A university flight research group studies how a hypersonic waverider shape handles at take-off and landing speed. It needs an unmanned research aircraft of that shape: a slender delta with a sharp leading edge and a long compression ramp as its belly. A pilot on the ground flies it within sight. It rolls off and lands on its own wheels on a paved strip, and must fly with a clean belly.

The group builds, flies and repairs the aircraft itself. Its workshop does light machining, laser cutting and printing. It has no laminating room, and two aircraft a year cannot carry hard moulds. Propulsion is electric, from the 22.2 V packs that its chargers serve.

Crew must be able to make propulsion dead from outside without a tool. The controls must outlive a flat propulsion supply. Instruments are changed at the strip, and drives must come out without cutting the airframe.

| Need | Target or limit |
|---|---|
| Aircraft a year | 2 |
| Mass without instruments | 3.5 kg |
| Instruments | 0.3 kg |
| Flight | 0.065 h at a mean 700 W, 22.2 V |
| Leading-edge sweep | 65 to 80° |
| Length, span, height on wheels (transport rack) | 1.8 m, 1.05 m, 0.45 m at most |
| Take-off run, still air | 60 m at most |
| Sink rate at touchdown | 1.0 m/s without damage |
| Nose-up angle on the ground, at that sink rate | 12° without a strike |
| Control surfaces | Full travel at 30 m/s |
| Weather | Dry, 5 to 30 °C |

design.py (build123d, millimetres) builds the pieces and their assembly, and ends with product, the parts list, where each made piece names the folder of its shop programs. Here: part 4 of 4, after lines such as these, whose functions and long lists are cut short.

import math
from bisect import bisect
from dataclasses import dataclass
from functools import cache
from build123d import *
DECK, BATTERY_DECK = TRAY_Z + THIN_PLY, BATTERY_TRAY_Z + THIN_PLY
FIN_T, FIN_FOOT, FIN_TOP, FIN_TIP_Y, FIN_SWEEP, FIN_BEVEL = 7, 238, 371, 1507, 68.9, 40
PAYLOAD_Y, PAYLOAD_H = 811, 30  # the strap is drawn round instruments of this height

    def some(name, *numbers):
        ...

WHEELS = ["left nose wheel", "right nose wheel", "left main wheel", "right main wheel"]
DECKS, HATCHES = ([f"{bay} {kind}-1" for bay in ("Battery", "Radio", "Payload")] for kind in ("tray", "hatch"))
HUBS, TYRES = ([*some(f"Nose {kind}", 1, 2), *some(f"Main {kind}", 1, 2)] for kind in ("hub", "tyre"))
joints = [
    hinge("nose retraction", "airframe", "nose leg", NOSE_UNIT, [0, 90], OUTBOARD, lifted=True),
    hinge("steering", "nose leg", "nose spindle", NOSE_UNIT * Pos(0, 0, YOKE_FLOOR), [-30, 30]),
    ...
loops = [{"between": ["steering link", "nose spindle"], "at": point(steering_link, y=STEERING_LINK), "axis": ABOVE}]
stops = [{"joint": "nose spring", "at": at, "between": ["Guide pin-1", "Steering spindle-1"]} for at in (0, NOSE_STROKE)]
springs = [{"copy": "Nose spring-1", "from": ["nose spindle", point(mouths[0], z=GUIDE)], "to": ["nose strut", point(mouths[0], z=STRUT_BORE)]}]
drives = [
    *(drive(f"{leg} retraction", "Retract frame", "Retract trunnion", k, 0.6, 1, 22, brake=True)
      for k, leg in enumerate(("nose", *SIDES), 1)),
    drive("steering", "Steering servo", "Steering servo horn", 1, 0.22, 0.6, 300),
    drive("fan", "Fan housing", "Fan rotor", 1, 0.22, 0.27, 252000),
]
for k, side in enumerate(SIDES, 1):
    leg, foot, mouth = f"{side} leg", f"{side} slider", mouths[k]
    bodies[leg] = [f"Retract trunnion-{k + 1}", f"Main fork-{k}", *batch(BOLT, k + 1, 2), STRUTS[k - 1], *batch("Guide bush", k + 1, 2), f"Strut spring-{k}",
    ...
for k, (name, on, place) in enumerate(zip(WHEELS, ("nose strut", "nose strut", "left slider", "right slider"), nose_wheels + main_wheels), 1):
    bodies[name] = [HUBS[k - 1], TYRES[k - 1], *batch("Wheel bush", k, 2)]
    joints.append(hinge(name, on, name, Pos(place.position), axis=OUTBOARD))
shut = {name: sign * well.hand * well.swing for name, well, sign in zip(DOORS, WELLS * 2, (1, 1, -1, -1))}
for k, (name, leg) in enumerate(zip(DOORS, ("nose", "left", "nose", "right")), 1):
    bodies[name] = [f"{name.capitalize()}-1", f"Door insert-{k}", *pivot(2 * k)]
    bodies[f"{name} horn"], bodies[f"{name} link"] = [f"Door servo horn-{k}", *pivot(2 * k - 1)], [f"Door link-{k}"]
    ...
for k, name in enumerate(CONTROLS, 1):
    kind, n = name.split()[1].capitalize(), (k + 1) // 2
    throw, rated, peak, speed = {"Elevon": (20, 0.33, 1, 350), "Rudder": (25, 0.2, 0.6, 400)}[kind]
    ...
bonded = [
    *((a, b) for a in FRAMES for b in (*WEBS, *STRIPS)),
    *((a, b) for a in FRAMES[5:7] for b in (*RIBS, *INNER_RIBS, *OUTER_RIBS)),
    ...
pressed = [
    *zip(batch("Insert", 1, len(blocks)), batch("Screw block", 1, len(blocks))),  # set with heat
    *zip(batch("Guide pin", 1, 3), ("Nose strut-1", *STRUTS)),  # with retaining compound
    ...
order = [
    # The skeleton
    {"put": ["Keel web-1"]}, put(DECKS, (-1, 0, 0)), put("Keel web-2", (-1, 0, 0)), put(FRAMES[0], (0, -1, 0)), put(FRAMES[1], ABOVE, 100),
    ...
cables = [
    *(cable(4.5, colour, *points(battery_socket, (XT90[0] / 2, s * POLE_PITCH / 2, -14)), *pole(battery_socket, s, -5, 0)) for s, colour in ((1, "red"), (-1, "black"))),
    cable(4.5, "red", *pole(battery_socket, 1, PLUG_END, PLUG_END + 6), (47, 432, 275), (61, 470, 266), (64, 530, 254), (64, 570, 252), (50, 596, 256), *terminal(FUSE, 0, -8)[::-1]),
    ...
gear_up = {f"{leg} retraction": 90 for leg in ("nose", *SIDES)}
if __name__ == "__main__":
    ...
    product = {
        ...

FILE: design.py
        "joins": [*([a, b, "glue"] for a, b in bonded), *([a, b, "press"] for a, b in pressed),
                  *([a, b, "tie"] for a in some("Battery strap", 1, 2) for b in ("Flight battery-1", DECKS[0])),  # hook and loop
                  ["Battery strap-1", "Battery socket-1", "tie"], *(["Radio strap-1", b, "tie"] for b in ("Radio battery-1", DECKS[1])),
                  ["Instrument strap-1", DECKS[2], "tie"]],
        "joints": joints,
        "loops": loops,
        "stops": stops,
        "springs": springs,
        "drives": drives,
        "rolls": {"along": [0, -1, 0], "wheels": [list(pair) for pair in zip(WHEELS, TYRES)]},
        "tools": [{"on": "Payload tray-1", "at": [0, PAYLOAD_Y, DECK], "payload_kg": 0.3}],
        "balances": True,  # it flies
        "cables": cables,
        "order": order,
        "show": [
            {"move": {"fan": 720, "steering": 25, "left rudder": -25, "right rudder": -25, "left elevon": 20, "right elevon": 20}, "seconds": 0.8},
            {"move": {"fan": 1440, "steering": -25, "left rudder": 25, "right rudder": 25, "left elevon": -20, "right elevon": -20}, "seconds": 0.8},
            {"move": {"fan": 2880, "roll": 300, "steering": 0, "left rudder": 0, "right rudder": 0, "left elevon": 15, "right elevon": -15}, "seconds": 1.2},
            {"move": {"fan": 4320, **gear_up}, "seconds": 2.2},
            {"move": {"fan": 5760, "left elevon": 0, "right elevon": 0, **shut}, "seconds": 1.2},
        ],
        "spec": {"grams": 3500, "size": [904, 1616, FIN_TOP], "volts": 22.2, "watts": 700, "run_hours": 0.065},
    }
